Small workshops move castings, moulds and fixtures between pallets, benches and machines, and many of these are too heavy for one person. They need a free-standing articulating jib crane: a column on the floor with a boom and an arm, both swung by hand, that reaches round a machine. The customer hangs a hoist from the arm's tip. Some will later fit a powered hoist, so a hose or cable needs a way from floor to hook. Others will add a bought stop to keep loads off the column, on site and without welding.

The crane stands indoors, dry but dusty. Welds follow AWS D14.1. We expect to sell 150 a year. It is a middle-priced product: buyers compare prices, but expect long service.

| Need | Target or limit |
|---|---|
| Load | 200 kg, on a 30 kg hoist |
| Working radius, load 600 mm wide set on the floor | 1.0 to 3.3 m |
| Swing | boom all round; arm all round with the hoist off |
| Height of the hoist's eye | at least 3.0 m |
| Overall height | at most 4.3 m |
| Footprint | within a 1.3 m circle |
| Mass | at most 950 kg |
| Sink at the eye, fully loaded | at most 25 mm |
| Push on the full load at 2.5 m | at most 75 N |
| Drift, floor 1 in 1,000 out of level | none |
| Strength | no yield at 1.5 times load, hoist and 25% impact |
| Duty | 10 lifts an hour, one shift, 20 years |
| Hoist's hook | 38.1 mm eye, plate up to 12 mm |
| Floor | 200 mm slab, C20/25; six M24 anchors on a 970 mm circle; 25 mm of grout |
| Hose or cable | 30 mm |
| Stop's foot | four M8 on a 90 mm square |

---

## What hangs on the lever

The brief's load, impact and hoist come to (200 × 1.25 + 30) × 9.81 = 2,747 N. I rate the crane at 227 kg (500 lb), a common hoist size. With 15% for the hoist and 25% for impact, the design load is 3,115 N.

The span is 3,658 mm. At 3.3 m the elbow is bent 51°, so the operator works clear of the straight pose, where an inward pull cannot fold the arm.

- Main pivot: 3.115 × 3.658 = 11.4 kN m, and about 2.9 from the jib's weight: 14.3 kN m.
- Elbow: 3.115 × 1.718 = 5.4 kN m, and 5.8 with the arm.
- Life: 10 × 8 × 250 × 20 = 400,000 lifts.

## Where the elbow goes

The arm hangs under the boom, so the hoist's chain never meets the boom.

| Elbow from the mast | Result |
|---|---|
| 1,829, equal links | the folded tip strikes the head |
| 2,400, short arm | the tip comes no nearer than 1,142, and misses 1.0 m |
| 1,940, arm 1,718 | the folded tip stands at 222, and its plate passes the head's gussets by 12 |

I take the third.

## Which part turns in which

Both pivots use a hollow spindle in two opposed tapered roller bearings. At the mast the bearings need a housing 220 across. The boom is 177.8 wide, so that housing would cut away both its webs. There the spindle is fixed in the boom and the housing belongs to the head. At the elbow the housing is 151.8 across and fits between webs 165.1 apart, so it is welded into the boom and the spindle is fixed in the arm.

Plain bushes would be cheaper. At 2.5 m the brief's load alone puts 2,256 × 2.5 / 0.236 = 24 kN on each. At friction 0.1 and a radius of 60 mm they drag with 287 N m, or 115 N at the hook, against 75 allowed.

The bearings' backs, and nearly their load centres, lie 236 and 231 apart, so each bearing carries about 60 kN at the mast and 25 at the elbow. The spindles bend with 95 MPa (120 outside, 70 bore) and 109 MPa (85 and 50). They are 42CrMo4, which I don't want to weld, so they are shrunk into the finished tubes. Inside each tube two 10 mm doublers lead their forces into the webs. The spindles' bores, with ports of 40 in the caps, pass the hose.

## Staying where it is left

Sag and an uneven floor drive the links: I estimate up to 12 N m at the slew and 18 at the elbow. Each pivot gets two phenolic plugs pressed on its spindle by die springs, 7.5 mm × 129 N/mm = 968 N each.

- Slew: 2 × 968 × 0.3 × 0.059 = 34 N m.
- Elbow: 2 × 968 × 0.3 × 0.0415 = 24 N m.

Bearings and seals add about 17 and 6. One plug at the elbow would hold 12 + 6 = 18 N m, with no margin. Two still hold about 20 with 1 mm of wear and friction of 0.2. Inner seals keep grease off the brake tracks.

## A mast that hardly leans

The mast is 18 in pipe, 457.2 × 6.35, and bends with only 14 MPa. Stiffness, not strength, calls for a wide pipe. A 10 in pipe of the same wall would lean 1.8 mrad with the brief's load at 2.5 m, against 0.4. That adds 2,256 × 0.0014 × 1.33 m = 4 N m to the elbow's drive, and 22 is more than worn plugs hold. A 12.7 wall would add 216 kg and break the mass limit.

Six gussets join the mast to a hexagonal base. The worst anchor is pulled with 2 × 14.3 / (6 × 0.485) = 9.8 kN. The head bolts to the mast's top plate with twelve M20 over shims, which level the boom.

## Boom and arm

The boom is 228.6 × 177.8 × 6.35 tube and the arm 139.7 square. As plain tube they bend with about 44 and 42 MPa, and with less than 70 across the spindles' bores, doublers included. The arm's flat, 114.3, just takes the 111 seat of its spindle's head. It has four M8 holes for the stop.

## Made from stock

At 150 a year I avoid patterns and dies: everything is cut from plate, tube or bar.

| Pieces | Material | Process, and what it asks |
|---|---|---|
| Base plate, head flange, gussets, end plates, dust cap | S235 | cut from plate, base and flange then machined; gusset tips left 4 blunt, or they burn away |
| Mast; top plate | S235 | sawn pipe; plate cut and turned |
| Boom, arm | S355 box tube | sawn; bored and spot-faced after welding |
| Doublers, clevis | S355 | cut from plate |
| Pivot pipe, elbow housing | S355 heavy tube | turned; seats bored in line after welding |
| Brake bosses, seal spacers | S355 | turned |
| Spindles | 42CrMo4 hollow bar | turned, threaded, ground |
| Neck rings, sleeves, lock nuts | C45 | turned |
| Brake plugs | phenolic laminate | turned, face milled hollow |
| Caps, elbow cover | acetal | turned |
| Shims | stainless 304 | laser cut |

Bought: bearings 32024 X and 32017 X, lip seals, circlips, die springs, grease nipples, port plugs, anchors, screws, nuts and washers.

## Closing the pivots

1. Weld mast, head, boom and arm. Doublers go in through the open tube ends. Bore, then paint.
2. Chill the spindles, drop them in and add the neck rings.
3. Fit inner seals and cups, then the first cone behind its spacer and outer seal. Oil it only lightly, because the brake track passes through it.
4. Pass the arm's spindle up through the elbow, then add second cone, spacer, seal, sleeve, nut and circlip. Close the main pivot the same way.
5. Set the preload, grease, swab the tracks clean, then fit plugs, springs, screws and caps.
6. On site, plumb the mast on three jack screws and grout it. Lift the jib on, shim and bolt.

## Check against the brief

| Target | Verdict |
|---|---|
| Load | to be tested: rated 227 kg on a 34 kg hoist |
| Radius | met: 3,658 mm against 3,300; at 1.0 m the load's edge is at 700 and the base's corners at 577 |
| Swing | met, bare clevis only, by 12 mm |
| Eye height | met: 3,340 mm on its grout, at least 3,000 asked |
| Overall height | met: 3,882 mm of 4,300 |
| Footprint | met: 1,155 mm of 1,300 |
| Mass | met: about 830 kg of 950, estimated |
| Sink | to be tested: about 18 mm, of which mast and tubes give 9 |
| Push | to be tested: 51 N m / 2.5 m = 20 N round; about 44 in or out, 62 against sag and tilt |
| Drift | to be tested: clean tracks hold 51 N m against 12 at the slew and 30 against 18 at the elbow; a greasy elbow drifts |
| Strength | to be tested: at 1.5 times, spindles estimated at 195 MPa in their blends, yield 550; weld ends estimated at 165, yield 355 |
| Duty | to be tested: about 110 MPa estimated at the doublers' weld ends; at IIW FAT 90 that lasts 2 million × (90/110)³ = 1.1 million lifts, against 400,000 |
| Hook | met: 38.1 eye, 10 plate of 12 allowed |
| Floor | circle of 970 met; the anchors' hold in the slab to be tested, against a pull of 9.8 kN |
| Hose | met: narrowest port 40 for a hose of 30; needs a swivel or stops, which aren't in the model yet |
| Stop's foot | met: four tapped M8 on a 90 mm square in the arm's top |
| Welds | to be tested: specified to AWS D14.1 |
| Dust | to be tested: a lip seal closes each end of both pivots |
| Price | not costed: parts and shop hours must be priced before release |

The weak spots that stay open:

- No stop is fitted. A hoist 300 wide meets the head's flange at about 170° of fold, and a load 600 wide the mast at 165°. The brakes won't halt a swinging load. The brief leaves the stop to the customer, so the manual must warn of both and advise fitting it.
- A greasy track (friction 0.1) holds only about 14 N m at the elbow, against a drive of 18, so it must be swabbed at every plug change. Stiffer springs are to be worked out against the push limit.
- Each millimetre of plug wear costs 13% of its force, until its bolt is turned in by a third of a turn.
- The elbow's nut carries arm and load, so its clamp is checked at each inspection. A loose nut stops on its circlip.
- Pulling in gets heavier near the straight pose; the manual must say to push the arm sideways first.

design.py (build123d, millimetres) builds the pieces and their assembly, and ends with product, the parts list, where each made piece names the folder of its shop programs. Its other words: bodies: what moves as one, the first standing still; joins: how the copies of a body hold; joints: a tree, each at 0 in the pose drawn; holds_by: the pair that keeps a setting, or hand, or load; order: each copy with the way it comes from, and how far; show: about six seconds of the product at work; stands: false if it is held, hung or bolted down; mounted: what a wall, door or bench holds; carries: the load of its use; yearly: how many are made in a year; spec: the ratings, loads, sizes and flows of such a product; tools: tool points with their payload. Part 1 of 2:

FILE: design.py
from math import acos, atan2, ceil, cos, hypot, radians, sin, sqrt, tan
from types import SimpleNamespace

from build123d import *


# Layout
SPAN = 3658
ELBOW_X = 1940
BOOM_Z, FLANGE_Z = 3588, 3194
ARM_TOP = 3535
MAST_TURN = 3  # from the boom to the nearest gusset
RIBS = 6
RIB_T = 20
WELD_GAP = 0.2  # off the diameter of a round piece that is welded into a hole
LEAD_IN, EDGE_BREAK = 1, 0.5
DRILL_POINT = 140

# Mast
BASE_AF, BASE_T = 1000, 25
BASE_HOLE = 60  # vents the grout, which is poured from one side, and passes a floor conduit
ANCHOR_CIRCLE, ANCHOR_TURN, ANCHOR_HOLE = 970, -8, 30
JACKS, JACK_CIRCLE, JACK_D = 3, 900, 20  # tapped M20, for screws that hold the mast plumb until its grout has set
MAST_D = 18 * IN
MAST_WALL = IN / 4  # ASME B36.10 schedule 10
BASE_RIB_R, BASE_RIB_H = 562, 550
RIB_LAND = 4  # a gusset's tips are blunt, or they would burn away
RIB_SNIPE = 10  # clears the fillet weld round the pipe
TOP_LIP_D = 475
TOP_T, TOP_LIP_T, TOP_PLAY, TOP_HOLE = 25, 15, 4, 100  # sits on the mast's whole wall, with a spigot in its bore
REGISTER_BORE, REGISTER_H, REGISTER_PLAY = 210, 5, 0.5  # centres the head's flange on the top plate
SHIM_T = 1  # one under each gusset, changed for one of 0.5 to 2 to level the boom
SHIM_D, SHIM_BORE, SHIM_R, SHIM_HOLE = 465, 330, 3, 20.5
SHIM_GAP = 20  # lets a hooked blade in, to draw a shim out

# Head
FLANGE_D, FLANGE_T = 495, 25
BOLT_CIRCLE, BOLT_TURN, BOLT_HOLE = 412, 12.5, 22  # a bolt at each side of each gusset
HEAD_H = 347  # with its dust cap
HEAD_RIB_R, HEAD_RIB_H = 220, 328
FLANGE_BORE, SPIGOT_H = 200, 12  # locates the pipe in the flange

# Plugged ports. One in the head lets a key and a bar reach the main nut. The others are the way of a lifter's hose or cable:
# into the mast, up through the main spindle and its cap, along the boom, down through the elbow and out under the arm
PORT_D, ENTRY_H = 40, 300

BOOM_W, BOOM_H = 7 * IN, 9 * IN
ARM_W = ARM_H = 5.5 * IN
TUBE_WALL, END_T = IN / 4, 6
TUBE_R = 2 * TUBE_WALL
DOUBLER_T, DOUBLER_PLAY, DOUBLER_BEVEL = 10, 1.5, 6  # inside top and bottom wall, they lead a spindle's forces into the webs
DOUBLER_NOSE = 40  # so much longer ahead of the spindle than behind it
SPOT_DEPTH, SPOT_PLAY = 1, 1  # faces cut square to the bore, for a spindle's head and neck ring
BOOM_TAIL, BOOM_NOSE, ARM_TAIL = 118, 105, 92  # beyond the axes
COLLAR_D, COLLAR_DROP, HOUSING_H = 156, 37, 273
HOUSING_HOLE = 152  # in the boom
NIPPLE_WINDOW, VENT_D, VENT_BACK = 20, 6, 40
BOSS_HOLE = 45.2  # a brake's boss passes through the far web into its seat on the housing, and is welded from outside
STOP_AT, STOP_SQUARE, STOP_TAP = 500, 90, 8  # from the elbow: four M8 in the arm's top take the foot of the optional stop
CLEVIS_T, CLEVIS_CHEEK, CLEVIS_R = 10, 35, 45
EYE_D, EYE_DROP, EYE_CHAMFER = 1.5 * IN, 80, 1.5  # for the lifter's top hook

# Pivots: a hollow, headed spindle is shrunk into its tube and runs in two opposed tapered roller bearings.
# Heights are measured toward its nut from the shoulder, where the first cone bears on the neck ring.
MAIN = SimpleNamespace(
    neck=140, outside=220,
    hole=125,  # in the boom, which sits on the neck ring
    neck_lead=3.5, seat_lead=2.75,  # a side, ISO 6194's lead-ins for the seals' lips
    seat=120, cup=180, width=38, cup_w=29, cage_room=173,  # ISO 355 bearing 32024 X
    spread=236, waist=118, bore=70, inside=150,
    seal_w=15, sleeve_h=34,  # lip seal 140 x 180 x 15 of DIN 3760's form A
    inner_seal=160,  # DIN 3760 lip seal 120 x 160 x 12
    thread=115, nut_d=148, nut_h=24, clamp_r=65.5,  # ISO 261 M115 x 2
    clip=SimpleNamespace(shaft=108, groove=103.25, slot=3.05, land=7, t=2.77, back=10, lug=10, eye=3.2),  # ASME B18.27, 4 1/4 in
    boss_pad=106.5, nipple_pad=108.5, brakes=(90, 150), brake_rows=(0,),  # angles, and heights from the track's middle
)
ELBOW = SimpleNamespace(
    neck=110, outside=HOUSING_HOLE - WELD_GAP,
    hole=90,  # in the arm, which sits on the spindle's head
    neck_lead=2.75, seat_lead=2.25,  # a side, ISO 6194's lead-ins for the seals' lips
    seat=85, cup=130, width=29, cup_w=22, cage_room=125,  # ISO 355 bearing 32017 X
    spread=231, waist=83, bore=50, inside=112,
    seal_w=12, sleeve_h=18,  # DIN 3760 lip seal 110 x 130 x 12
    inner_seal=120,  # DIN 3760 lip seal 85 x 120 x 12
    thread=80, nut_d=120, nut_h=22, clamp_r=50,  # ISO 261 M80 x 2
    clip=SimpleNamespace(shaft=75, groove=72, slot=2.65, land=4.5, t=2.5, back=7, lug=8.4, eye=3),  # DIN 471
    boss_pad=72.5, nipple_pad=75, brakes=(90,), brake_rows=(-31, 31),  # one above the other, with room for torch and spanner
)
CUP_FIT, CONE_FIT = -0.07, -0.02  # R7 and g6: the load turns with the spindle, so the cups are tight and the cones slide on
BEARING_R = 1.5  # the rings' corners that go in first
SHANK_FIT = 0.06  # H7/r6 in tube and doublers
BLEND_R = 40  # from shank to cone seat, where the moment is greatest
UNDERCUT_R, UNDERCUT_W, UNDERCUT_RAMP = 0.8, 3, 1.5  # for the grinding wheel, under the head, where there is no moment
RAMP, BORE_RAMP = 3, 2  # lead cones onto their seats, cups and seals into a housing
LIP_SLOPE = 2  # a lip's lead-in is so many times as long as it is high
SLEEVE_PLAY, SPACER_PLAY = 0.1, 0.3
SEAL_GAP = 4  # between outer seal and cone
GREASE_ROOM, INNER_SEAL_W = 22, 12  # each nipple feeds its own bearing, and the brake stays dry
TRACK_FIT = -0.2  # the low end of h11 under the inner seals, so that a cone passes without scoring their tracks
PITCH, RELIEF_W, RELIEF_DEPTH, TAKE_UP = 2, 4, 1.5, 2
SLIT, THREAD_PLAY = 3, 0.15  # a split nut closes by 0.5 to grip
SLOTS, SLOT_W, SLOT_DEPTH, SLOT_R, SLOT_FLOOR = 4, 14, 9, 3.5, 8  # for a KM 23 socket in the head, a hook spanner at the elbow
SLOT_TURN = 55  # from the slit to the first slot
CLAMP_HOLE, CLAMP_POCKET, CLAMP_GRIP = 9, 14, 12  # on one side of the slit
CLAMP_CORE, CLAMP_PITCH, CLAMP_TAP, CLAMP_DRILL = 6.8, 1.25, 16, 20  # M8 on the other
BACK_OFF = 1.5  # a nut that comes loose stops here, on its circlip
BACK = 90  # the side that carries nipples and port
NIPPLE_D, NIPPLE_PITCH, NIPPLE_L = 8, 1, 5.5  # DIN 71412
NIPPLE_CORE, NIPPLE_TAP, NIPPLE_SPOT, NIPPLE_IN = 7, 9, 16, 16

# Friction brakes
SEAT_D, BOSS_L, BOSS_TAP = 45, 60, 38
PLUG_HOLE, PLUG_D, PLUG_IN_BOSS, PILOT_D, PILOT_L = 21, 20.7, 4, 9.8, 20
PILOT_SLOT = 2  # along the hollow face: a screwdriver holds it upright as the plug goes in
SPRING = SimpleNamespace(d=20, bore=10.2, free=38, fitted=30.5, rate=129)  # 970 N as fitted, 2 1/2 turns of the bolt

# Caps
SPINDLE_HEAD_T, CAP_T = 9, 8  # a spindle's head, and the cap on it
MOUTH_STEP, CAP_SPIGOT, CAP_WALL = 2, 8, 4
COVER_D, COVER_H = 164, 30
COVER_BORE, COVER_CIRCLE = 126, 142
COVER_SPIGOT, CAP_PLAY = 4, 0.4  # spigots centre the cover and the caps
DUST_T, DUST_GAP, DUST_CIRCLE = 6, 1, 200
CAP_SCREWS, CAP_HOLE, CAP_CORE, CAP_TAP, CAP_DRILL = 3, 5.5, 4.2, 12, 16  # M5; they also take the brackets of optional swivels

# Standard parts
ANCHOR = SimpleNamespace(d=24, pitch=3, af=36, nut=21.5, above_grout=65)
HEAD_BOLT = SimpleNamespace(d=20, af=30, head=12.5, length=55)
BRAKE_BOLT = SimpleNamespace(d=24, pitch=3, length=45, key=12, socket=15, af=36, nut=12)  # flat-point set screw and jam nut
CLAMP_SCREW = SimpleNamespace(d=8, head_d=13, key=6, length=25)
CAP_SCREW = SimpleNamespace(d=5, head_d=11.2, key=3)
COVER_SCREW_L, CAP_SCREW_L, DUST_SCREW_L = 40, 16, 12
ANCHOR_WASHER = SimpleNamespace(bore=25, d=60, t=8)
ANCHOR_LOCK = SimpleNamespace(bore=24.5, d=40, t=5)
HEAD_LOCK = SimpleNamespace(bore=20.2, d=33.6, t=4)
BOLT_CHAMFER = 0.6
CONTACT_ANGLE, ROLLER_INSET, ROLLER_TILT = 16, 3, 2
SEAL_WALL, LIP_INSET, LIP_W, LIP_RELIEF = 3, 2, 2, 1
CLIP_LUGS = SimpleNamespace(width=24, r=3, pitch=15, gap=6)
NIPPLE_HEAD = SimpleNamespace(af=9, hexagon=3, neck=4.5, ball=6.5, ball_at=7, height=9.5, bore=2)
PORT_PLUG = SimpleNamespace(rim=44, body=39, grip=41, length=12, wall=3, ribs=3)

# Worked-out places
SHIM_Z = FLANGE_Z - SHIM_T
TOP_Z = SHIM_Z - TOP_T
REGISTER_D = REGISTER_BORE - REGISTER_PLAY
MAST_L = TOP_Z + TOP_T - TOP_LIP_T - BASE_T
TOP_D = MAST_D - 2 * MAST_WALL - TOP_PLAY
HEAD_Z = FLANGE_Z + FLANGE_T
ARM_Z = ARM_TOP - ARM_H
BOOM_MID, ARM_MID = BOOM_Z + BOOM_H / 2, ARM_Z + ARM_H / 2
ARM_L = SPAN - ELBOW_X
EYE_Z = ARM_Z - EYE_DROP
COVER_Z = BOOM_Z - COLLAR_DROP + HOUSING_H
ANCHOR_Z = BASE_T + ANCHOR_WASHER.t + ANCHOR_LOCK.t
DUST_Z = HEAD_Z + HEAD_H - DUST_T
BOOM_ENDS = END_T - BOOM_TAIL, ELBOW_X + BOOM_NOSE - END_T
DRAIN_X = ELBOW_X - COLLAR_D / 2 - VENT_BACK
ARM_ENDS = END_T - ARM_TAIL, ARM_L - CLEVIS_T / 2
SPIGOT_D, BOSS_D = FLANGE_BORE - WELD_GAP, SEAT_D - WELD_GAP
for pivot in (MAIN, ELBOW):
    pivot.shank = pivot.hole + SHANK_FIT
    pivot.blend_l = sqrt(BLEND_R ** 2 - (BLEND_R - (pivot.shank - pivot.seat - CONE_FIT) / 2) ** 2)
    pivot.mouth = SEAL_GAP + pivot.seal_w + LEAD_IN
    pivot.spacer_h = SEAL_GAP + pivot.width - pivot.cup_w
    pivot.entry = pivot.cup + 2 * LEAD_IN
    pivot.track = pivot.seat + TRACK_FIT
    pivot.seal_floor = pivot.width + GREASE_ROOM + INNER_SEAL_W
    pivot.slide_from = pivot.spread - pivot.width - TAKE_UP
    pivot.nut_at = pivot.spread + pivot.sleeve_h
    pivot.thread_from = pivot.nut_at - TAKE_UP
    pivot.relief_from = pivot.thread_from - RELIEF_W
    pivot.thread_to = pivot.nut_at + pivot.nut_h + BACK_OFF
    pivot.end = ceil(pivot.thread_to + pivot.clip.slot + pivot.clip.land)
    pivot.nipples = (pivot.width + NIPPLE_IN, pivot.spread - pivot.width - NIPPLE_IN)
    pivot.plug_l = pivot.boss_pad + PLUG_IN_BOSS - pivot.waist / 2
    pivot.cap_seat = pivot.bore + MOUTH_STEP
    pivot.cap_circle = (pivot.hole + pivot.bore) / 2
MAIN.z, MAIN.way = DUST_Z - MAIN.mouth, -1
ELBOW.z, ELBOW.way = BOOM_Z - COLLAR_DROP + ELBOW.mouth, 1
for pivot, gap, depth in ((MAIN, BOOM_Z - MAIN.z, BOOM_H), (ELBOW, ELBOW.z - ARM_TOP, ARM_H)):
    pivot.ring_h = gap + SPOT_DEPTH
    pivot.head_at = SPOT_DEPTH - gap - depth
    pivot.back = pivot.head_at - SPINDLE_HEAD_T
    pivot.neck_ring = pivot.ring_h, pivot.hole + 2 * EDGE_BREAK, ceil(pivot.blend_l)  # from the first cone to the tube, clear of the blend
    pivot.sleeve = pivot.sleeve_h, pivot.seat + SLEEVE_PLAY + 2 * LEAD_IN, LEAD_IN  # from the second cone to the nut
CAP_FLOOR = CAP_SPIGOT + 2 * LEAD_IN
COLLAR_TOP = COLLAR_DROP - ELBOW.mouth
MAIN.top, MAIN.screw_circle = MAIN.mouth, DUST_CIRCLE
ELBOW.top, ELBOW.screw_circle = COVER_Z - ELBOW.z, COVER_CIRCLE
CENTRE_SEAT = LEAD_IN / tan(radians(30))  # for a 60 degree pipe centre
PIPE_FOOT = MAIN.z - HEAD_Z
PORT_AT = MAIN.nut_at + MAIN.nut_h / 2
SPRING_END = PLUG_IN_BOSS + SPRING.fitted

UP = (Align.CENTER, Align.CENTER, Align.MIN)
DOWN = (Align.CENTER, Align.CENTER, Align.MAX)


def half_section(*points):
    """The half section of a round piece, from its (radius, height) corners."""
    with BuildSketch(Plane.XZ) as section:
        Polygon(*points, align=None)
    return section.sketch


def tapped_hole(d, depth, core, drilled):
    """A blind tapped hole below the origin, with the drill's point."""
    point = core / 2 / tan(radians(DRILL_POINT / 2))
    with BuildPart(mode=Mode.PRIVATE) as hole:
        revolve(half_section((0, 0), (d / 2, 0), (d / 2, -depth), (core / 2, -depth), (core / 2, -drilled), (0, -drilled - point)), Axis.Z)
    return hole.part


def radial(angle, radius, z):
    """A place on a housing's wall, with its z pointing outward."""
    return Rot(0, 0, angle) * Pos(radius, 0, z) * Rot(0, 90, 0)


def brake_places(p, out=0):
    return [radial(angle, p.boss_pad + out, p.way * (p.spread / 2 + row)) for angle in p.brakes for row in p.brake_rows]


def nipple_places(p):
    return [radial(BACK, p.nipple_pad, p.way * at) for at in p.nipples]


def port_place():
    return radial(BACK, MAIN.boss_pad, -PORT_AT)


def entry_place():
    return radial(BACK, MAST_D / 2, ENTRY_H)


def cap_screw_places(circle):
    return [Rot(0, 0, k * 360 / CAP_SCREWS) * Pos(circle / 2, 0) for k in range(CAP_SCREWS)]


def in_boom(places):
    """Places on the elbow housing, as they lie in the boom."""
    return [Pos(ELBOW_X, 0, ELBOW.z - BOOM_MID) * place for place in places]


def stop_places():
    return [Pos(STOP_AT + along * STOP_SQUARE / 2, side * STOP_SQUARE / 2) for along in (-1, 1) for side in (-1, 1)]


def rib_places():
    return [Rot(0, 0, k * 360 / RIBS) for k in range(RIBS)]


def anchor_places():
    return [rib * Rot(0, 0, ANCHOR_TURN) * Pos(ANCHOR_CIRCLE / 2, 0) for rib in rib_places()]


def jack_places():
    return [Rot(0, 0, BACK + k * 360 / JACKS) * Pos(JACK_CIRCLE / 2, 0) for k in range(JACKS)]


def bolt_places():
    return [rib * Rot(0, 0, side * BOLT_TURN) * Pos(BOLT_CIRCLE / 2, 0) for rib in rib_places() for side in (-1, 1)]


# Mast

def make_base_plate():
    with BuildPart() as plate:
        with BuildSketch():
            RegularPolygon(BASE_AF / 2, RIBS, major_radius=False)
            Circle(BASE_HOLE / 2, mode=Mode.SUBTRACT)
            with Locations(*anchor_places()):
                Circle(ANCHOR_HOLE / 2, mode=Mode.SUBTRACT)
            with Locations(*jack_places()):
                Circle(JACK_D / 2, mode=Mode.SUBTRACT)
        extrude(amount=BASE_T)
    return plate.part


def make_mast():
    with BuildPart() as mast:
        with BuildSketch():
            Circle(MAST_D / 2)
            Circle(MAST_D / 2 - MAST_WALL, mode=Mode.SUBTRACT)
        extrude(amount=MAST_L)
        with Locations(entry_place()):
            Hole(PORT_D / 2, 2 * MAST_WALL)
    return mast.part


def gusset(foot, height):
    """A triangle with blunt tips, its heel at the origin."""
    with BuildPart() as rib:
        with BuildSketch(Plane.XZ):
            Polygon((RIB_SNIPE, 0), (foot, 0), (foot, RIB_LAND), (RIB_LAND, height), (0, height), (0, RIB_SNIPE), align=None)
        extrude(amount=RIB_T / 2, both=True)
    return rib.part


def make_base_gusset():
    return gusset(BASE_RIB_R - MAST_D / 2, BASE_RIB_H)


def make_top_plate():
    with BuildPart() as plate:
        Cylinder(TOP_D / 2, TOP_T, align=UP)
        chamfer(plate.edges().sort_by(Axis.Z)[0], LEAD_IN)
        with Locations((0, 0, TOP_T)):
            Cylinder(TOP_LIP_D / 2, TOP_LIP_T, align=DOWN)
            Cylinder(REGISTER_D / 2, REGISTER_H, align=UP)
        chamfer(plate.edges().sort_by(Axis.Z)[-1], LEAD_IN)
        Hole(TOP_HOLE / 2)
        with Locations((0, 0, TOP_T)), Locations(*bolt_places()):
            CounterSinkHole(HEAD_BOLT.d / 2, HEAD_BOLT.d / 2 + EDGE_BREAK, counter_sink_angle=90)  # tapped M20; eye bolts in these lift the mast
    return plate.part


def make_shim():
    """A sector under the head's flange; it slides in astride one slack bolt, and the next bolt makes it captive."""
    slot, hole = (place.position for place in bolt_places()[:2])
    with BuildPart() as shim:
        with BuildSketch(mode=Mode.PRIVATE) as ring:
            Circle(SHIM_D / 2)
            Circle(SHIM_BORE / 2, mode=Mode.SUBTRACT)
            with PolarLocations(BOLT_CIRCLE / 2, RIBS, 180 / RIBS):
                Rectangle(SHIM_D - SHIM_BORE, SHIM_GAP, mode=Mode.SUBTRACT)
        with BuildSketch() as sector:
            add(ring.faces().sort_by(Axis.X)[-1])
            fillet(sector.vertices(), SHIM_R)
            with Locations(slot):
                SlotCenterPoint((-SHIM_BORE / 2, 0), (0, 0), SHIM_HOLE, mode=Mode.SUBTRACT)
            fillet(sector.vertices(Select.LAST).sort_by(Axis.X)[:2], SHIM_R)
            with Locations(hole):
                Circle(SHIM_HOLE / 2, mode=Mode.SUBTRACT)
        extrude(amount=SHIM_T)
    return shim.part


# Head and housings

def make_head_flange():
    with BuildPart() as flange:
        Cylinder(FLANGE_D / 2, FLANGE_T, align=UP)
        Hole(FLANGE_BORE / 2)
        Cylinder(REGISTER_BORE / 2, REGISTER_H, align=UP, mode=Mode.SUBTRACT)
        with Locations(*bolt_places()):
            Hole(BOLT_HOLE / 2)
    return flange.part


def make_head_gusset():
    return gusset(HEAD_RIB_R - MAIN.outside / 2, HEAD_RIB_H)


def housing(p, *outline):
    """Heavy tube with seats for a cup and two seals at each end; the origin is level with the shoulder."""
    entry, seat, seal, inside = p.entry / 2, (p.cup + CUP_FIT) / 2, p.inner_seal / 2, p.inside / 2
    seats = [(entry, -p.mouth), (seat, BORE_RAMP - p.mouth), (seat, p.width),
             (seal + LEAD_IN, p.width), (seal, p.width + BORE_RAMP), (seal, p.seal_floor), (inside, p.seal_floor)]
    corners = [*outline, (entry, outline[-1][1]), *[(r, p.spread - z) for r, z in seats], *reversed(seats)]
    with BuildPart() as tube:
        revolve(half_section(*[(r, p.way * z) for r, z in corners]), Axis.Z)
        with Locations(*brake_places(p)):
            Cylinder(SEAT_D / 2, BOSS_L, align=UP, mode=Mode.SUBTRACT)
            Cylinder(PLUG_HOLE / 2, inside, align=DOWN, mode=Mode.SUBTRACT)
        with Locations(*nipple_places(p)):
            Cylinder(NIPPLE_SPOT / 2, NIPPLE_TAP, align=UP, mode=Mode.SUBTRACT)
            Cylinder(NIPPLE_D / 2, NIPPLE_TAP, align=DOWN, mode=Mode.SUBTRACT)
            Cylinder(NIPPLE_CORE / 2, inside, align=DOWN, mode=Mode.SUBTRACT)
        with Locations((0, 0, p.top)), Locations(*cap_screw_places(p.screw_circle)):
            add(tapped_hole(CAP_SCREW.d, CAP_TAP, CAP_CORE, CAP_DRILL), mode=Mode.SUBTRACT)
    return tube.part


def make_pivot_pipe():
    outside, spigot, end = MAIN.outside / 2, SPIGOT_D / 2, PIPE_FOOT + SPIGOT_H
    with BuildPart() as pipe:
        add(housing(MAIN, (outside - LEAD_IN, -MAIN.mouth), (outside, LEAD_IN - MAIN.mouth), (outside, PIPE_FOOT),
                    (spigot, PIPE_FOOT), (spigot, end - LEAD_IN), (spigot - LEAD_IN, end)))
        with Locations(port_place()):
            Cylinder(SEAT_D / 2, BOSS_L, align=UP, mode=Mode.SUBTRACT)
            Cylinder(PORT_D / 2, PORT_D, align=DOWN, mode=Mode.SUBTRACT)
    return pipe.part


def make_dust_cap():
    """Keeps dirt off the head's upper seal, and the seal in its bore."""
    with BuildPart() as cap:
        Cylinder(MAIN.outside / 2, DUST_T, align=UP)
        Hole(MAIN.neck / 2 + DUST_GAP)
        with Locations((0, 0, DUST_T)), Locations(*cap_screw_places(DUST_CIRCLE)):
            CounterSinkHole(CAP_HOLE / 2, CAP_SCREW.head_d / 2, counter_sink_angle=90)
    return cap.part


def make_elbow_housing():
    """Goes up through the boom until its collar meets the underside."""
    collar, outside = COLLAR_D / 2, ELBOW.outside / 2
    return housing(ELBOW, (collar - LEAD_IN, -ELBOW.mouth), (collar, LEAD_IN - ELBOW.mouth), (collar, COLLAR_TOP),
                   (outside, COLLAR_TOP), (outside, ELBOW.top - LEAD_IN), (outside - LEAD_IN, ELBOW.top))


# Boom and arm

def box_tube(p, w, h, wall, start, end):
    """Bored and spot-faced at the origin for its spindle."""
    with BuildPart() as tube:
        with BuildSketch(Plane.YZ.offset(start)):
            RectangleRounded(w, h, TUBE_R)
            RectangleRounded(w - 2 * wall, h - 2 * wall, TUBE_R - wall, mode=Mode.SUBTRACT)
        extrude(amount=end - start)
        Hole(p.hole / 2)
        with Locations((0, 0, h / 2), (0, 0, -h / 2)):
            Cylinder((p.neck + SPOT_PLAY) / 2, 2 * SPOT_DEPTH, mode=Mode.SUBTRACT)
    return tube.part


def make_boom():
    with BuildPart() as boom:
        add(box_tube(MAIN, BOOM_W, BOOM_H, TUBE_WALL, *BOOM_ENDS))
        with Locations((ELBOW_X, 0)):
            Hole(HOUSING_HOLE / 2)
        with Locations(*in_boom(brake_places(ELBOW))):
            Cylinder(BOSS_HOLE / 2, BOSS_L, align=UP, mode=Mode.SUBTRACT)
        with Locations(*in_boom(nipple_places(ELBOW))):
            Cylinder(NIPPLE_WINDOW / 2, BOSS_L, align=UP, mode=Mode.SUBTRACT)
        with Locations((DRAIN_X, 0, -BOOM_H / 2)):
            Hole(VENT_D / 2, 2 * TUBE_WALL)
    return boom.part


def make_arm():
    with BuildPart() as arm:
        add(box_tube(ELBOW, ARM_W, ARM_H, TUBE_WALL, *ARM_ENDS))
        with Locations((ARM_L - VENT_BACK, 0, -ARM_H / 2)):
            Hole(VENT_D / 2, 2 * TUBE_WALL)
        with Locations((0, 0, ARM_H / 2)), Locations(*stop_places()):
            Hole(STOP_TAP / 2, 2 * TUBE_WALL)  # tapped M8
    return arm.part


def doubler(p, w, ends):
    """Lies under a wall, at the origin, flush with the tube's open end; its bevels clear the tube's corners."""
    with BuildPart() as plate:
        with Locations((DOUBLER_NOSE / 2, 0)):
            Box(DOUBLER_NOSE - 2 * ends[0], w - 2 * TUBE_WALL - DOUBLER_PLAY, DOUBLER_T, align=DOWN)
        chamfer(plate.edges().filter_by(Axis.X).group_by(Axis.Z)[-1], DOUBLER_BEVEL)
        Hole(p.hole / 2)
    return plate.part


def make_boom_doubler():
    return doubler(MAIN, BOOM_W, BOOM_ENDS)


def make_arm_doubler():
    return doubler(ELBOW, ARM_W, ARM_ENDS)


def end_plate(w, h):
    with BuildPart() as plate:
        with BuildSketch(Plane.YZ):
            RectangleRounded(w, h, TUBE_R)
        extrude(amount=END_T)
    return plate.part


def make_boom_end_plate():
    return end_plate(BOOM_W, BOOM_H)


def make_arm_end_plate():
    return end_plate(ARM_W, ARM_H)


def make_clevis():
    """Closes the arm's tip and runs down to a round nose about the eye, which is the origin."""
    half, cheek, top = ARM_W / 2, EYE_DROP - CLEVIS_CHEEK, EYE_DROP + ARM_H
    touch = atan2(cheek, half) - acos(CLEVIS_R / hypot(half, cheek))
    y, z = CLEVIS_R * cos(touch), CLEVIS_R * sin(touch)
    with BuildPart() as clevis:
        with BuildSketch(Plane.YZ) as outline:
            with BuildLine():
                Polyline((y, z), (half, cheek), (half, top), (-half, top), (-half, cheek), (-y, z))
                ThreePointArc((-y, z), (0, -CLEVIS_R), (y, z))
            make_face()
            fillet(outline.vertices().group_by(Axis.Y)[-1], TUBE_R)
            Circle(EYE_D / 2, mode=Mode.SUBTRACT)
        extrude(amount=CLEVIS_T / 2, both=True)
        chamfer([edge for edge in clevis.edges().filter_by(GeomType.CIRCLE) if edge.is_closed], EYE_CHAMFER)
    return clevis.part


# Pivots

def spindle(p):
    """Head, shank, blend, cone seats with the seal and brake tracks between them, thread and circlip groove; the origin is level with the shoulder."""
    shank, head, seat, track, waist = p.shank / 2, p.neck / 2, (p.seat + CONE_FIT) / 2, p.track / 2, p.waist / 2
    thread, root, undercut = p.thread / 2, p.thread / 2 - RELIEF_DEPTH, p.hole / 2 - UNDERCUT_R
    bore, mouth, floor = p.bore / 2, p.cap_seat / 2, p.back + CAP_FLOOR
    groove, tip, groove_to = p.clip.groove / 2, p.clip.shaft / 2, p.thread_to + p.clip.slot
    blend_from, blend_to = (shank, -p.ring_h), (seat, p.blend_l - p.ring_h)
    with BuildPart() as shaft:
        with BuildSketch(Plane.XZ) as section:
            with BuildLine():
                Polyline(
                    blend_to, (seat, p.width), (track, p.width + RAMP), (track, p.seal_floor),
                    (waist, p.seal_floor + RAMP), (waist, p.spread - p.seal_floor - RAMP),
                    (track, p.spread - p.seal_floor), (track, p.slide_from - RAMP),
                    (seat, p.slide_from), (seat, p.relief_from - LIP_SLOPE * p.seat_lead), (seat - p.seat_lead, p.relief_from),
                    (root, p.relief_from), (root, p.thread_from), (thread, p.thread_from),
                    (thread, p.thread_to - RELIEF_DEPTH), (root, p.thread_to),
                    (groove, p.thread_to), (groove, groove_to), (tip, groove_to), (tip, p.end - LEAD_IN), (tip - LEAD_IN, p.end),
                    (bore + LEAD_IN, p.end), (bore, p.end - CENTRE_SEAT),
                    (bore, floor), (mouth, floor), (mouth, p.back + LEAD_IN), (mouth + LEAD_IN, p.back),
                    (head - EDGE_BREAK, p.back), (head, p.back + EDGE_BREAK), (head, p.head_at),
                    (undercut, p.head_at), (undercut, p.head_at + UNDERCUT_W - UNDERCUT_RAMP), (shank, p.head_at + UNDERCUT_W), blend_from,
                )
                RadiusArc(blend_from, blend_to, BLEND_R)
            make_face()
            fillet(section.vertices().sort_by_distance((undercut, p.head_at))[0], UNDERCUT_R)
        revolve(axis=Axis.Z)
        with Locations(Pos(0, 0, p.back) * Rot(180, 0, 0)), Locations(*cap_screw_places(p.cap_circle)):
            add(tapped_hole(CAP_SCREW.d, CAP_TAP, CAP_CORE, CAP_DRILL), mode=Mode.SUBTRACT)
    return shaft.part


def make_main_spindle():
    return spindle(MAIN)


def make_elbow_spindle():
    return spindle(ELBOW)


def seal_ring(p, height, mouth, mouth_l):
    """Stands on a cone's back; an outer seal runs on it. Its bore opens to mouth at the far end."""
    bore, track = (p.seat + SLEEVE_PLAY) / 2, p.neck / 2
    with BuildPart() as ring:
        revolve(half_section((bore, LEAD_IN), (bore + LEAD_IN, 0), (track - p.neck_lead, 0), (track, LIP_SLOPE * p.neck_lead),
                             (track, height - LEAD_IN), (track - LEAD_IN, height), (mouth / 2, height), (bore, height - mouth_l)), Axis.Z)
    return ring.part


def make_main_neck_ring():
    return seal_ring(MAIN, *MAIN.neck_ring)


def make_elbow_neck_ring():
    return seal_ring(ELBOW, *ELBOW.neck_ring)


def make_main_sleeve():
    return seal_ring(MAIN, *MAIN.sleeve)


def make_elbow_sleeve():
    return seal_ring(ELBOW, *ELBOW.sleeve)


def seal_spacer(p):
    """Stands on a cup, clear of the cage; the outer seal is pressed home against it."""
    with BuildPart() as ring:
        Cylinder((p.cup - SPACER_PLAY) / 2, p.spacer_h, align=UP)
        Hole(p.cage_room / 2)
        chamfer(ring.edges().filter_by(GeomType.CIRCLE), EDGE_BREAK)
    return ring.part


def make_main_seal_spacer():
    return seal_spacer(MAIN)


def make_elbow_seal_spacer():
    return seal_spacer(ELBOW)


def clamp_place(p):
    """The seat of the clamp screw's head in a split nut."""
    return Pos(p.clamp_r, CLAMP_GRIP, p.nut_h / 2) * Rot(-90, 0, 0)


def split_nut(p):
    """Sets the bearings' preload; a screw across the slit locks it on the thread."""
    with BuildPart() as nut:
        Cylinder(p.nut_d / 2, p.nut_h, align=UP)
        Hole(p.thread / 2)
        chamfer(nut.edges().filter_by(GeomType.CIRCLE), EDGE_BREAK)
        with BuildSketch(Plane.XY.offset(SLOT_FLOOR)):
            with PolarLocations(p.nut_d / 2, SLOTS, SLOT_TURN):
                RectangleRounded(2 * SLOT_DEPTH, SLOT_W, SLOT_R)
        extrude(amount=p.nut_h, mode=Mode.SUBTRACT)
        with BuildSketch(clamp_place(p)):
            SlotCenterPoint((CLAMP_POCKET, 0), (0, 0), CLAMP_POCKET)
        extrude(amount=p.nut_d / 2, mode=Mode.SUBTRACT)
        with Locations(clamp_place(p)):
            Cylinder(CLAMP_HOLE / 2, CLAMP_GRIP, align=DOWN, mode=Mode.SUBTRACT)
            with Locations((0, 0, -CLAMP_GRIP)):
                add(tapped_hole(CLAMP_SCREW.d, CLAMP_TAP, CLAMP_CORE, CLAMP_DRILL), mode=Mode.SUBTRACT)
        Box(p.nut_d, SLIT, p.nut_h, align=(Align.MIN, Align.CENTER, Align.MIN), mode=Mode.SUBTRACT)
    return nut.part


def make_main_lock_nut():
    return split_nut(MAIN)


def make_elbow_lock_nut():
    return split_nut(ELBOW)


def make_brake_boss():
    with BuildPart() as boss:
        Cylinder(BOSS_D / 2, BOSS_L, align=UP)
        chamfer(boss.edges().sort_by(Axis.Z)[-1], LEAD_IN)
        with Locations((0, 0, BOSS_L)):
            CounterBoreHole(PLUG_HOLE / 2, BRAKE_BOLT.d / 2, BOSS_TAP)  # tapped M24
        chamfer(boss.edges().group_by(Axis.Z)[-1].sort_by(SortBy.RADIUS)[0], EDGE_BREAK)
    return boss.part


def brake_plug(p):
    """Its hollow face rubs on the spindle; the spring sits on its slotted pilot, at the origin."""
    with BuildPart() as plug:
        Cylinder(PLUG_D / 2, p.plug_l + PLUG_D / 2, align=DOWN)
        Cylinder(PILOT_D / 2, PILOT_L, align=UP)
        chamfer(plug.edges().sort_by(Axis.Z)[-1], EDGE_BREAK)
        with Locations((0, 0, PILOT_L)):
            Box(PLUG_D, PILOT_SLOT, PILOT_SLOT, align=DOWN, mode=Mode.SUBTRACT)
        with Locations((0, 0, -p.plug_l - p.waist / 2)):
            Cylinder(p.waist / 2, 2 * PLUG_D, rotation=(0, 90, 0), mode=Mode.SUBTRACT)
    return plug.part


def make_main_brake_plug():
    return brake_plug(MAIN)


def make_elbow_brake_plug():
    return brake_plug(ELBOW)


def spindle_cap(p):
    """Screwed onto a spindle's head; its port opens the service bore."""
    with BuildPart() as cap:
        Cylinder(p.neck / 2, CAP_T, align=UP)
        Cylinder((p.cap_seat - CAP_PLAY) / 2, CAP_SPIGOT, align=DOWN)
        rims = cap.edges().filter_by(GeomType.CIRCLE).sort_by(Axis.Z)
        chamfer([rims[0], rims[-1]], LEAD_IN)
        with Locations((0, 0, CAP_T)):
            CounterSinkHole(PORT_D / 2, PORT_D / 2 + EDGE_BREAK, counter_sink_angle=90)
        with Locations((0, 0, CAP_T)), Locations(*cap_screw_places(p.cap_circle)):
            CounterSinkHole(CAP_HOLE / 2, CAP_SCREW.head_d / 2, counter_sink_angle=90)
    return cap.part


def make_main_cap():
    return spindle_cap(MAIN)


def make_arm_cap():
    return spindle_cap(ELBOW)


def make_elbow_cover():
    with BuildPart() as cover:
        Cylinder(COVER_D / 2, COVER_H, align=UP)
        chamfer(cover.edges().sort_by(Axis.Z)[-1], LEAD_IN)
        Cylinder((ELBOW.entry - CAP_PLAY) / 2, COVER_SPIGOT, align=DOWN)
        chamfer(cover.edges().sort_by(Axis.Z)[0], EDGE_BREAK)
        with Locations((0, 0, COVER_H - CAP_WALL)):
            Cylinder(COVER_BORE / 2, COVER_H + COVER_SPIGOT, align=DOWN, mode=Mode.SUBTRACT)
        with Locations((0, 0, COVER_H)):
            CounterSinkHole(PORT_D / 2, PORT_D / 2 + EDGE_BREAK, counter_sink_angle=90)
        with Locations((0, 0, COVER_H)), Locations(*cap_screw_places(COVER_CIRCLE)):
            CounterSinkHole(CAP_HOLE / 2, CAP_SCREW.head_d / 2, counter_sink_angle=90)
    return cover.part


# Standard parts

def raceway(p, z):
    """Radius of a cup's track, z from the back of the cone."""
    return p.cup / 2 - p.width / 9 - (z - p.width + p.cup_w) * tan(radians(CONTACT_ANGLE))


def make_bearing_cup(p):
    front = p.width - p.cup_w
    with BuildPart() as cup:
        revolve(half_section((raceway(p, front), front), (p.cup / 2, front), (p.cup / 2, p.width), (raceway(p, p.width), p.width)), Axis.Z)
        fillet(cup.edges().group_by(Axis.Z)[-1].sort_by(SortBy.LENGTH)[-1], BEARING_R)
    return cup.part


def make_bearing_cone(p):
    """Inner ring, with rollers and cage as one band."""
    bore, big, small = p.seat / 2, p.width - p.cup_w, p.width - ROLLER_INSET
    rib, lip = (p.seat + p.cup) / 4, bore + p.width / 6
    with BuildPart() as cone:
        revolve(half_section((bore, 0), (rib, 0), (rib, big - ROLLER_TILT), (raceway(p, big), big), (raceway(p, small), small),
                             (lip, small - ROLLER_TILT), (lip, p.width), (bore, p.width)), Axis.Z)
        fillet(cone.edges().filter_by(GeomType.CIRCLE).group_by(Axis.Z)[0].sort_by(SortBy.RADIUS)[0], BEARING_R)
    return cone.part


def make_lip_seal(shaft, bore, width):
    """Stands on its back, with the lip and the open side up."""
    lip, case, edge = shaft / 2, bore / 2, width - LIP_INSET
    heel = lip + LIP_RELIEF
    with BuildPart() as seal:
        revolve(half_section((heel, 0), (case, 0), (case, width), (case - SEAL_WALL, width), (case - SEAL_WALL, SEAL_WALL),
                             (heel + SEAL_WALL, SEAL_WALL), (heel + SEAL_WALL, edge), (lip, edge), (lip, edge - LIP_W),
                             (heel, edge - 2 * LIP_W)), Axis.Z)
    return seal.part


def hexagon(af, height):
    """A bolt's head or a nut's blank, chamfered at both faces."""
    corner = af / 2 / cos(radians(30))
    fall = (corner - af / 2) * 0.8
    with BuildPart() as head:
        with BuildSketch():
            RegularPolygon(af / 2, 6, major_radius=False)
        extrude(amount=height)
        revolve(half_section((0, 0), (af / 2, 0), (2 * corner - af / 2, 2 * fall), (2 * corner - af / 2, height - 2 * fall),
                             (af / 2, height), (0, height)), Axis.Z, mode=Mode.INTERSECT)
    return head.part


def make_hex_bolt(size):
    with BuildPart() as bolt:
        Cylinder(size.d / 2, size.length, align=DOWN)
        chamfer(bolt.edges().sort_by(Axis.Z)[0], BOLT_CHAMFER)
        add(hexagon(size.af, size.head))
    return bolt.part


def make_set_screw(size):
    with BuildPart() as screw:
        Cylinder(size.d / 2, size.length, align=DOWN)
        chamfer(screw.edges().sort_by(Axis.Z)[0], BOLT_CHAMFER)
        with BuildSketch():
            RegularPolygon(size.key / 2, 6, major_radius=False)
        extrude(amount=-size.socket, mode=Mode.SUBTRACT)
    return screw.part


def make_nut(size):
    with BuildPart() as nut:
        add(hexagon(size.af, size.nut))
        Hole(size.d / 2)
    return nut.part


def make_anchor_rod():
    with BuildPart() as rod:
        Cylinder(ANCHOR.d / 2, ANCHOR.above_grout, align=UP)
        chamfer(rod.edges().sort_by(Axis.Z)[-1], BOLT_CHAMFER)
    return rod.part


def make_socket_screw(size):
    with BuildPart() as screw:
        Cylinder(size.d / 2, size.length, align=DOWN)
        Cylinder(size.head_d / 2, size.d, align=UP)
        with BuildSketch(Plane.XY.offset(size.d)):
            RegularPolygon(size.key / 2, 6, major_radius=False)
        extrude(amount=-0.55 * size.d, mode=Mode.SUBTRACT)
    return screw.part


def make_countersunk_screw(size, length):
    with BuildPart() as screw:
        Cylinder(size.d / 2, length, align=DOWN)
        Cone(size.d / 2, size.head_d / 2, (size.head_d - size.d) / 2, align=DOWN)
        with BuildSketch():
            RegularPolygon(size.key / 2, 6, major_radius=False)
        extrude(amount=-0.45 * size.d, mode=Mode.SUBTRACT)
    return screw.part


def make_washer(size, split=False):
    with BuildPart() as washer:
        Cylinder(size.d / 2, size.t, align=UP)
        Hole(size.bore / 2)
        if split:
            Box(size.d, size.t / 3, size.t, align=(Align.MAX, Align.CENTER, Align.MIN), mode=Mode.SUBTRACT)
    return washer.part


def make_brake_spring():
    with BuildPart() as spring:
        Cylinder(SPRING.d / 2, SPRING.fitted, align=UP)
        Hole(SPRING.bore / 2)
    return spring.part


def make_circlip(size):
    """Narrows to half its width toward the lugs."""
    groove, off_centre = size.groove / 2, size.back / 4
    with BuildPart() as clip:
        with BuildSketch():
            with Locations((-off_centre, 0)):
                Circle(groove + size.back - off_centre)
            with Locations((groove, 0)):
                RectangleRounded(2 * size.lug, CLIP_LUGS.width, CLIP_LUGS.r)
            with Locations((groove + size.lug / 2, 0)), GridLocations(0, CLIP_LUGS.pitch, 1, 2):
                Circle(size.eye / 2, mode=Mode.SUBTRACT)
            Circle(groove, mode=Mode.SUBTRACT)
            Rectangle(size.shaft, CLIP_LUGS.gap, align=(Align.MIN, Align.CENTER), mode=Mode.SUBTRACT)
        extrude(amount=size.t)
    return clip.part


def make_grease_nipple():
    with BuildPart() as nipple:
        Cylinder(NIPPLE_D / 2, NIPPLE_L, align=DOWN)
        add(hexagon(NIPPLE_HEAD.af, NIPPLE_HEAD.hexagon))
        Cylinder(NIPPLE_HEAD.neck / 2, NIPPLE_HEAD.height, align=UP)
        with Locations((0, 0, NIPPLE_HEAD.ball_at)):
            Sphere(NIPPLE_HEAD.ball / 2)
        Hole(NIPPLE_HEAD.bore / 2)
    return nipple.part


def make_port_plug():
    rib = PORT_PLUG.length / PORT_PLUG.ribs
    with BuildPart() as plug:
        Cylinder(PORT_PLUG.rim / 2, PORT_PLUG.wall, align=UP)
        with Locations(*[(0, 0, -k * rib) for k in range(PORT_PLUG.ribs)]):
            Cone(PORT_PLUG.body / 2, PORT_PLUG.grip / 2, rib, align=DOWN)
        Cylinder(PORT_D / 2 - PORT_PLUG.wall, PORT_PLUG.length, align=DOWN, mode=Mode.SUBTRACT)
    return plug.part


if __name__ == "__main__":
    over = Rot(180, 0, 0)
    mast = Rot(0, 0, MAST_TURN)
    head = mast * Pos(0, 0, MAIN.z)
    main = Pos(0, 0, MAIN.z) * over
    elbow = Pos(ELBOW_X, 0, ELBOW.z)

    def on_mast(places, z, r=0):
        return [mast * place * Pos(r, 0, z) for place in places]

    def brakes(out):
        return [head * place for place in brake_places(MAIN, out)] + [elbow * place for place in brake_places(ELBOW, out)]

    def bearings(at, p):
        return [at, at * Pos(0, 0, p.spread) * over]

    def seals(at, p, back):
        """All lips point away from the brake: new grease is held off it, and drives the old out past the outer seal."""
        return [place * Pos(0, 0, back) * over for place in bearings(at, p)]

    def under_walls(x, mid, h):
        return [Pos(x, 0, mid) * side * Pos(0, 0, h / 2 - TUBE_WALL) for side in (Location(), over)]

    nipples = [head * place for place in nipple_places(MAIN)] + [elbow * place for place in nipple_places(ELBOW)]
    cover_screws = [Pos(ELBOW_X, 0, COVER_Z + COVER_H) * place for place in cap_screw_places(COVER_CIRCLE)]
    main_end, elbow_end = main * Pos(0, 0, MAIN.back) * over, elbow * Pos(0, 0, ELBOW.back) * over
    cap_screws = [end * Pos(0, 0, CAP_T) * place for end, p in ((main_end, MAIN), (elbow_end, ELBOW)) for place in cap_screw_places(p.cap_circle)]
    ports = [head * port_place(), mast * Pos(0, 0, BASE_T) * entry_place(), main_end * Pos(0, 0, CAP_T),
             Pos(ELBOW_X, 0, COVER_Z + COVER_H), elbow_end * Pos(0, 0, CAP_T)]

    base_gusset, head_gusset, shim = make_base_gusset(), make_head_gusset(), make_shim()
    boom_end_plate, brake_boss = make_boom_end_plate(), make_brake_boss()
    boom_doubler, arm_doubler = make_boom_doubler(), make_arm_doubler()
    anchor_rod, anchor_nut = make_anchor_rod(), make_nut(ANCHOR)
    anchor_washer, anchor_lock = make_washer(ANCHOR_WASHER), make_washer(ANCHOR_LOCK, split=True)
    head_bolt, head_lock = make_hex_bolt(HEAD_BOLT), make_washer(HEAD_LOCK, split=True)
    brake_bolt, jam_nut = make_set_screw(BRAKE_BOLT), make_nut(BRAKE_BOLT)
    brake_spring, port_plug = make_brake_spring(), make_port_plug()
    clamp_screw, grease_nipple = make_socket_screw(CLAMP_SCREW), make_grease_nipple()
    cover_screw, cap_screw, dust_screw = (make_countersunk_screw(CAP_SCREW, length) for length in (COVER_SCREW_L, CAP_SCREW_L, DUST_SCREW_L))
    main_cup, main_cone, main_spacer = make_bearing_cup(MAIN), make_bearing_cone(MAIN), make_main_seal_spacer()
    main_outer_seal = make_lip_seal(MAIN.neck, MAIN.cup, MAIN.seal_w)
    main_inner_seal = make_lip_seal(MAIN.track, MAIN.inner_seal, INNER_SEAL_W)
    elbow_cup, elbow_cone, elbow_spacer = make_bearing_cup(ELBOW), make_bearing_cone(ELBOW), make_elbow_seal_spacer()
    elbow_outer_seal = make_lip_seal(ELBOW.neck, ELBOW.cup, ELBOW.seal_w)
    elbow_inner_seal = make_lip_seal(ELBOW.track, ELBOW.inner_seal, INNER_SEAL_W)

    assembly = Compound(children=[
        mast * make_base_plate(),  # Base plate-1
        mast * Pos(0, 0, BASE_T) * make_mast(),  # Mast-1
        *[place * base_gusset for place in on_mast(rib_places(), BASE_T, MAST_D / 2)],  # Base gusset
        mast * Pos(0, 0, TOP_Z) * make_top_plate(),  # Top plate-1
        *[place * anchor_washer for place in on_mast(anchor_places(), BASE_T)],  # Anchor washer
        *[place * anchor_lock for place in on_mast(anchor_places(), BASE_T + ANCHOR_WASHER.t)],  # Anchor lock washer
        *[place * anchor_rod for place in on_mast(anchor_places(), 0)],  # Anchor rod
        *[place * anchor_nut for place in on_mast(anchor_places(), ANCHOR_Z)],  # Anchor nut
        *[place * shim for place in on_mast(rib_places(), SHIM_Z)],  # Shim
        mast * Pos(0, 0, FLANGE_Z) * make_head_flange(),  # Head flange-1
        head * make_pivot_pipe(),  # Pivot pipe-1
        *[place * head_gusset for place in on_mast(rib_places(), HEAD_Z, MAIN.outside / 2)],  # Head gusset
        *[place * head_lock for place in on_mast(bolt_places(), HEAD_Z)],  # Head lock washer
        *[place * head_bolt for place in on_mast(bolt_places(), HEAD_Z + HEAD_LOCK.t)],  # Head bolt
        *[place * port_plug for place in ports],  # Port plug
        mast * Pos(0, 0, DUST_Z) * make_dust_cap(),  # Dust cap-1
        *[place * dust_screw for place in on_mast(cap_screw_places(DUST_CIRCLE), DUST_Z + DUST_T)],  # Dust cap screw
        Pos(0, 0, BOOM_MID) * make_boom(),  # Boom-1
        *[Pos(x, 0, BOOM_MID) * boom_end_plate for x in (-BOOM_TAIL, BOOM_ENDS[1])],  # Boom end plate
        *[place * boom_doubler for place in under_walls(0, BOOM_MID, BOOM_H)],  # Boom doubler
        main * make_main_spindle(),  # Main spindle-1
        main * over * make_main_neck_ring(),  # Main neck ring-1
        *[place * main_cup for place in bearings(main, MAIN)],  # Main bearing cup
        *[place * main_cone for place in bearings(main, MAIN)],  # Main bearing cone
        *[place * Pos(0, 0, -SEAL_GAP) * main_spacer for place in bearings(main, MAIN)],  # Main seal spacer
        *[place * main_outer_seal for place in seals(main, MAIN, -SEAL_GAP)],  # Main outer seal
        *[place * main_inner_seal for place in seals(main, MAIN, MAIN.seal_floor)],  # Main inner seal
        main * Pos(0, 0, MAIN.spread) * make_main_sleeve(),  # Main sleeve-1
        main * Pos(0, 0, MAIN.nut_at) * make_main_lock_nut(),  # Main lock nut-1
        main * Pos(0, 0, MAIN.nut_at) * clamp_place(MAIN) * clamp_screw,  # Clamp screw-1
        main * Pos(0, 0, MAIN.thread_to) * make_circlip(MAIN.clip),  # Main circlip-1
        main_end * make_main_cap(),  # Main cap-1
        elbow * make_elbow_housing(),  # Elbow housing-1
        elbow * make_elbow_spindle(),  # Elbow spindle-1
        elbow * over * make_elbow_neck_ring(),  # Elbow neck ring-1
        *[place * elbow_cup for place in bearings(elbow, ELBOW)],  # Elbow bearing cup
        *[place * elbow_cone for place in bearings(elbow, ELBOW)],  # Elbow bearing cone
        *[place * Pos(0, 0, -SEAL_GAP) * elbow_spacer for place in bearings(elbow, ELBOW)],  # Elbow seal spacer
        *[place * elbow_outer_seal for place in seals(elbow, ELBOW, -SEAL_GAP)],  # Elbow outer seal
        *[place * elbow_inner_seal for place in seals(elbow, ELBOW, ELBOW.seal_floor)],  # Elbow inner seal
        elbow * Pos(0, 0, ELBOW.spread) * make_elbow_sleeve(),  # Elbow sleeve-1
        elbow * Pos(0, 0, ELBOW.nut_at) * make_elbow_lock_nut(),  # Elbow lock nut-1
        elbow * Pos(0, 0, ELBOW.nut_at) * clamp_place(ELBOW) * clamp_screw,  # Clamp screw-2
        elbow * Pos(0, 0, ELBOW.thread_to) * make_circlip(ELBOW.clip),  # Elbow circlip-1
        Pos(ELBOW_X, 0, COVER_Z) * make_elbow_cover(),  # Elbow cover-1
        *[place * cover_screw for place in cover_screws],  # Cover screw
        elbow_end * make_arm_cap(),  # Arm cap-1
        *[place * cap_screw for place in cap_screws],  # Cap screw
        Pos(ELBOW_X, 0, ARM_MID) * make_arm(),  # Arm-1
        *[place * arm_doubler for place in under_walls(ELBOW_X, ARM_MID, ARM_H)],  # Arm doubler
        Pos(ELBOW_X - ARM_TAIL, 0, ARM_MID) * make_arm_end_plate(),  # Arm end plate-1
        Pos(SPAN, 0, EYE_Z) * make_clevis(),  # Clevis-1
        *[place * brake_boss for place in brakes(0)],  # Brake boss
        *[head * place * make_main_brake_plug() for place in brake_places(MAIN, PLUG_IN_BOSS)],  # Main brake plug
        *[elbow * place * make_elbow_brake_plug() for place in brake_places(ELBOW, PLUG_IN_BOSS)],  # Elbow brake plug
        *[place * brake_spring for place in brakes(PLUG_IN_BOSS)],  # Brake spring
        *[place * brake_bolt for place in brakes(SPRING_END + BRAKE_BOLT.length)],  # Brake bolt
        *[place * jam_nut for place in brakes(BOSS_L)],  # Jam nut
        *[place * grease_nipple for place in nipples],  # Grease nipple
    ])


BLUE = "#4049ea paint"
S235, S355, C45 = "mild steel S235", "structural steel S355", "steel C45"
ALLOY = "alloy steel 42CrMo4"  # as sold, at 30 HRC
STAINLESS, PHENOLIC, ACETAL = "stainless steel 304", "phenolic laminate", "acetal (POM)"
RATED_KG = 227  # 500 lb
DESIGN_LOAD = 3115  # newtons: the rating, 15% for the lifter and 25% for impact
# With the jib's weight this gives 14.3 kN m at the head (60 kN on each bearing) and 5.8 kN m at the elbow (25 kN).
# The unwelded spindles bend with 95 and 109 MPa, 114 and 130 in their blends, against a yield of 550.
# Boom and arm bend with 44 MPa, and the doublers' welds carry about 40. The hot spots at their ends, 108 and 95 MPa,
# last 2 million lifts of the design load (IIW FAT 90); at 10 lifts an hour, 20 years of one shift are 0.4 million.
# Under rating and lifter the tip sinks about 18; span / 150 is 24.
# The head bolts, at 400 N m, clamp the shims flat with 18 MPa, 20 on the side of the load.
# The main nut takes 23 kN of the bearings' thrust, the elbow's 13 kN with arm and load: about 5 MPa in each thread.
MAIN_BEARING = "tapered roller bearing 32024 X, 120 x 180 x 38"
ELBOW_BEARING = "tapered roller bearing 32017 X, 85 x 130 x 29"
ABOVE, BELOW = [0, 0, 1], [0, 0, -1]
RIB_ANGLES = [MAST_TURN + k * 360 / RIBS for k in range(RIBS)]
BRAKE_ANGLES = [turn + angle for p, turn in ((MAIN, MAST_TURN), (ELBOW, 0)) for angle in p.brakes for _ in p.brake_rows]
BRAKE_PLUGS = ["Main brake plug-1", "Main brake plug-2", "Elbow brake plug-1", "Elbow brake plug-2"]
ELBOW_BOSSES = ["Brake boss-3", "Brake boss-4"]
PORTED = ["Pivot pipe-1", "Mast-1", "Main cap-1", "Elbow cover-1", "Arm cap-1"]
MAIN_CAP_SCREWS, ARM_CAP_SCREWS = ([f"Cap screw-{first + k}" for k in range(CAP_SCREWS)] for first in (1, 1 + CAP_SCREWS))


def made(folder, material, finish, **more):
    return {"folder": folder, "material": material, "finish": finish, **more}


def lip_seal(shaft, bore, width, grams):
    return {"bought": f"radial lip seal {shaft} x {bore} x {width}, DIN 3760 form A", "material": "rubber NBR", "finish": "black rubber", "grams": grams}


def circlip(size, grams):
    return {"bought": f"circlip {size}", "material": "spring steel", "finish": "blackened steel", "grams": grams, "flexible": True}


def thread(male, d, pitch, start, end):
    return [{"male": male, "d": d, "pitch": pitch, "from": [0, 0, start], "to": [0, 0, end]}]


def copies(name, count):
    return [f"{name}-{k + 1}" for k in range(count)]


def outward(angle):
    return [cos(radians(angle)), sin(radians(angle)), 0]


def put(names, way, travel):
    return {"put": [names] if isinstance(names, str) else names, "from": way, "travel": travel}


def in_housing(name):
    return [copy for piece in ("inner seal", "bearing cup", "outer seal") for copy in copies(f"{name} {piece}", 2)]


def bearing_steps(name, first, second):
    """Inner seals and cups go into both ends of a housing, and the cone that the spindle pushes home goes behind its outer seal."""
    return [put(f"{name} inner seal-2", second, 240), put(f"{name} bearing cup-2", second, 200),
            put(f"{name} inner seal-1", first, 240), put([f"{name} bearing cup-1", f"{name} bearing cone-1"], first, 200),
            put(f"{name} seal spacer-1", first, 160), put(f"{name} outer seal-1", first, 160)]


def closing_steps(name, way):
    """Once the spindle is through, the second cone slides onto it, and that end is sealed and locked."""
    return [put(f"{name} bearing cone-2", way, 200), put(f"{name} seal spacer-2", way, 160), put(f"{name} outer seal-2", way, 160),
            put(f"{name} sleeve-1", way, 160), put(f"@{name.lower()} nut", way, 120), put(f"{name} circlip-1", way, 80)]


def nut_group(name, screw, way):
    return {"group": f"{name.lower()} nut", "steps": [{"put": [f"{name} lock nut-1"]}, put(screw, way, 80)]}


def brake_steps(k):
    way = outward(BRAKE_ANGLES[k - 1])
    return [put(BRAKE_PLUGS[k - 1], way, 140), put(f"Brake spring-{k}", way, 80), put(f"@brake bolt {k}", way, 50)]


def head_bolt_steps(first):
    """Every second bolt, with its lock washer."""
    return [{"put": [f"{name}-{first + 2 * k}"], "path": [[0, 0, 80], [300 * v for v in outward(angle)]]}
            for k, angle in enumerate(RIB_ANGLES) for name in ("Head lock washer", "Head bolt")]


product = {
    "name": "Free-standing articulating jib crane, 500 lb, 12 ft span",
    "yearly": 150,
    "pieces": {
        "Base plate": made("base_plate", S235, BLUE),
        "Mast": made("mast", S235, BLUE),
        "Base gusset": made("base_gusset", S235, BLUE),
        "Top plate": made("top_plate", S235, BLUE),
        "Shim": made("shim", STAINLESS, "stainless steel"),
        "Head flange": made("head_flange", S235, BLUE),
        "Pivot pipe": made("pivot_pipe", S355, BLUE),
        "Head gusset": made("head_gusset", S235, BLUE),
        "Dust cap": made("dust_cap", S235, BLUE),
        "Boom": made("boom", S355, BLUE),
        "Boom doubler": made("boom_doubler", S355, "steel"),
        "Boom end plate": made("boom_end_plate", S235, BLUE),
        "Elbow housing": made("elbow_housing", S355, BLUE),
        "Arm": made("arm", S355, BLUE),
        "Arm doubler": made("arm_doubler", S355, "steel"),
        "Arm end plate": made("arm_end_plate", S235, BLUE),
        "Clevis": made("clevis", S355, BLUE),
        "Main spindle": made("main_spindle", ALLOY, "black paint", threads=thread(True, MAIN.thread, PITCH, MAIN.thread_from, MAIN.thread_to)),
        "Elbow spindle": made("elbow_spindle", ALLOY, "black paint", threads=thread(True, ELBOW.thread, PITCH, ELBOW.thread_from, ELBOW.thread_to)),
        "Main neck ring": made("main_neck_ring", C45, "black paint"),
        "Elbow neck ring": made("elbow_neck_ring", C45, "black paint"),
        "Main sleeve": made("main_sleeve", C45, "blackened steel"),
        "Elbow sleeve": made("elbow_sleeve", C45, "blackened steel"),
        "Main seal spacer": made("main_seal_spacer", S355, "blackened steel"),
        "Elbow seal spacer": made("elbow_seal_spacer", S355, "blackened steel"),
        "Main lock nut": made("main_lock_nut", C45, "blackened steel", threads=thread(False, MAIN.thread, PITCH, 0, MAIN.nut_h)),
        "Elbow lock nut": made("elbow_lock_nut", C45, "blackened steel", threads=thread(False, ELBOW.thread, PITCH, 0, ELBOW.nut_h)),
        "Brake boss": made("brake_boss", S355, BLUE, threads=thread(False, BRAKE_BOLT.d, BRAKE_BOLT.pitch, BOSS_L, BOSS_L - BOSS_TAP)),
        "Main brake plug": made("main_brake_plug", PHENOLIC, "brown plastic"),
        "Elbow brake plug": made("elbow_brake_plug", PHENOLIC, "brown plastic"),
        "Main cap": made("main_cap", ACETAL, "black plastic"),
        "Arm cap": made("arm_cap", ACETAL, "black plastic"),
        "Elbow cover": made("elbow_cover", ACETAL, "black plastic"),
        "Main bearing cup": {"bought": MAIN_BEARING, "material": "bearing steel 100Cr6", "finish": "steel", "grams": 1050},
        "Main bearing cone": {"bought": MAIN_BEARING, "material": "bearing steel 100Cr6", "finish": "steel", "grams": 2250},
        "Elbow bearing cup": {"bought": ELBOW_BEARING, "material": "bearing steel 100Cr6", "finish": "steel", "grams": 430},
        "Elbow bearing cone": {"bought": ELBOW_BEARING, "material": "bearing steel 100Cr6", "finish": "steel", "grams": 920},
        "Main outer seal": lip_seal(MAIN.neck, MAIN.cup, MAIN.seal_w, grams=220),
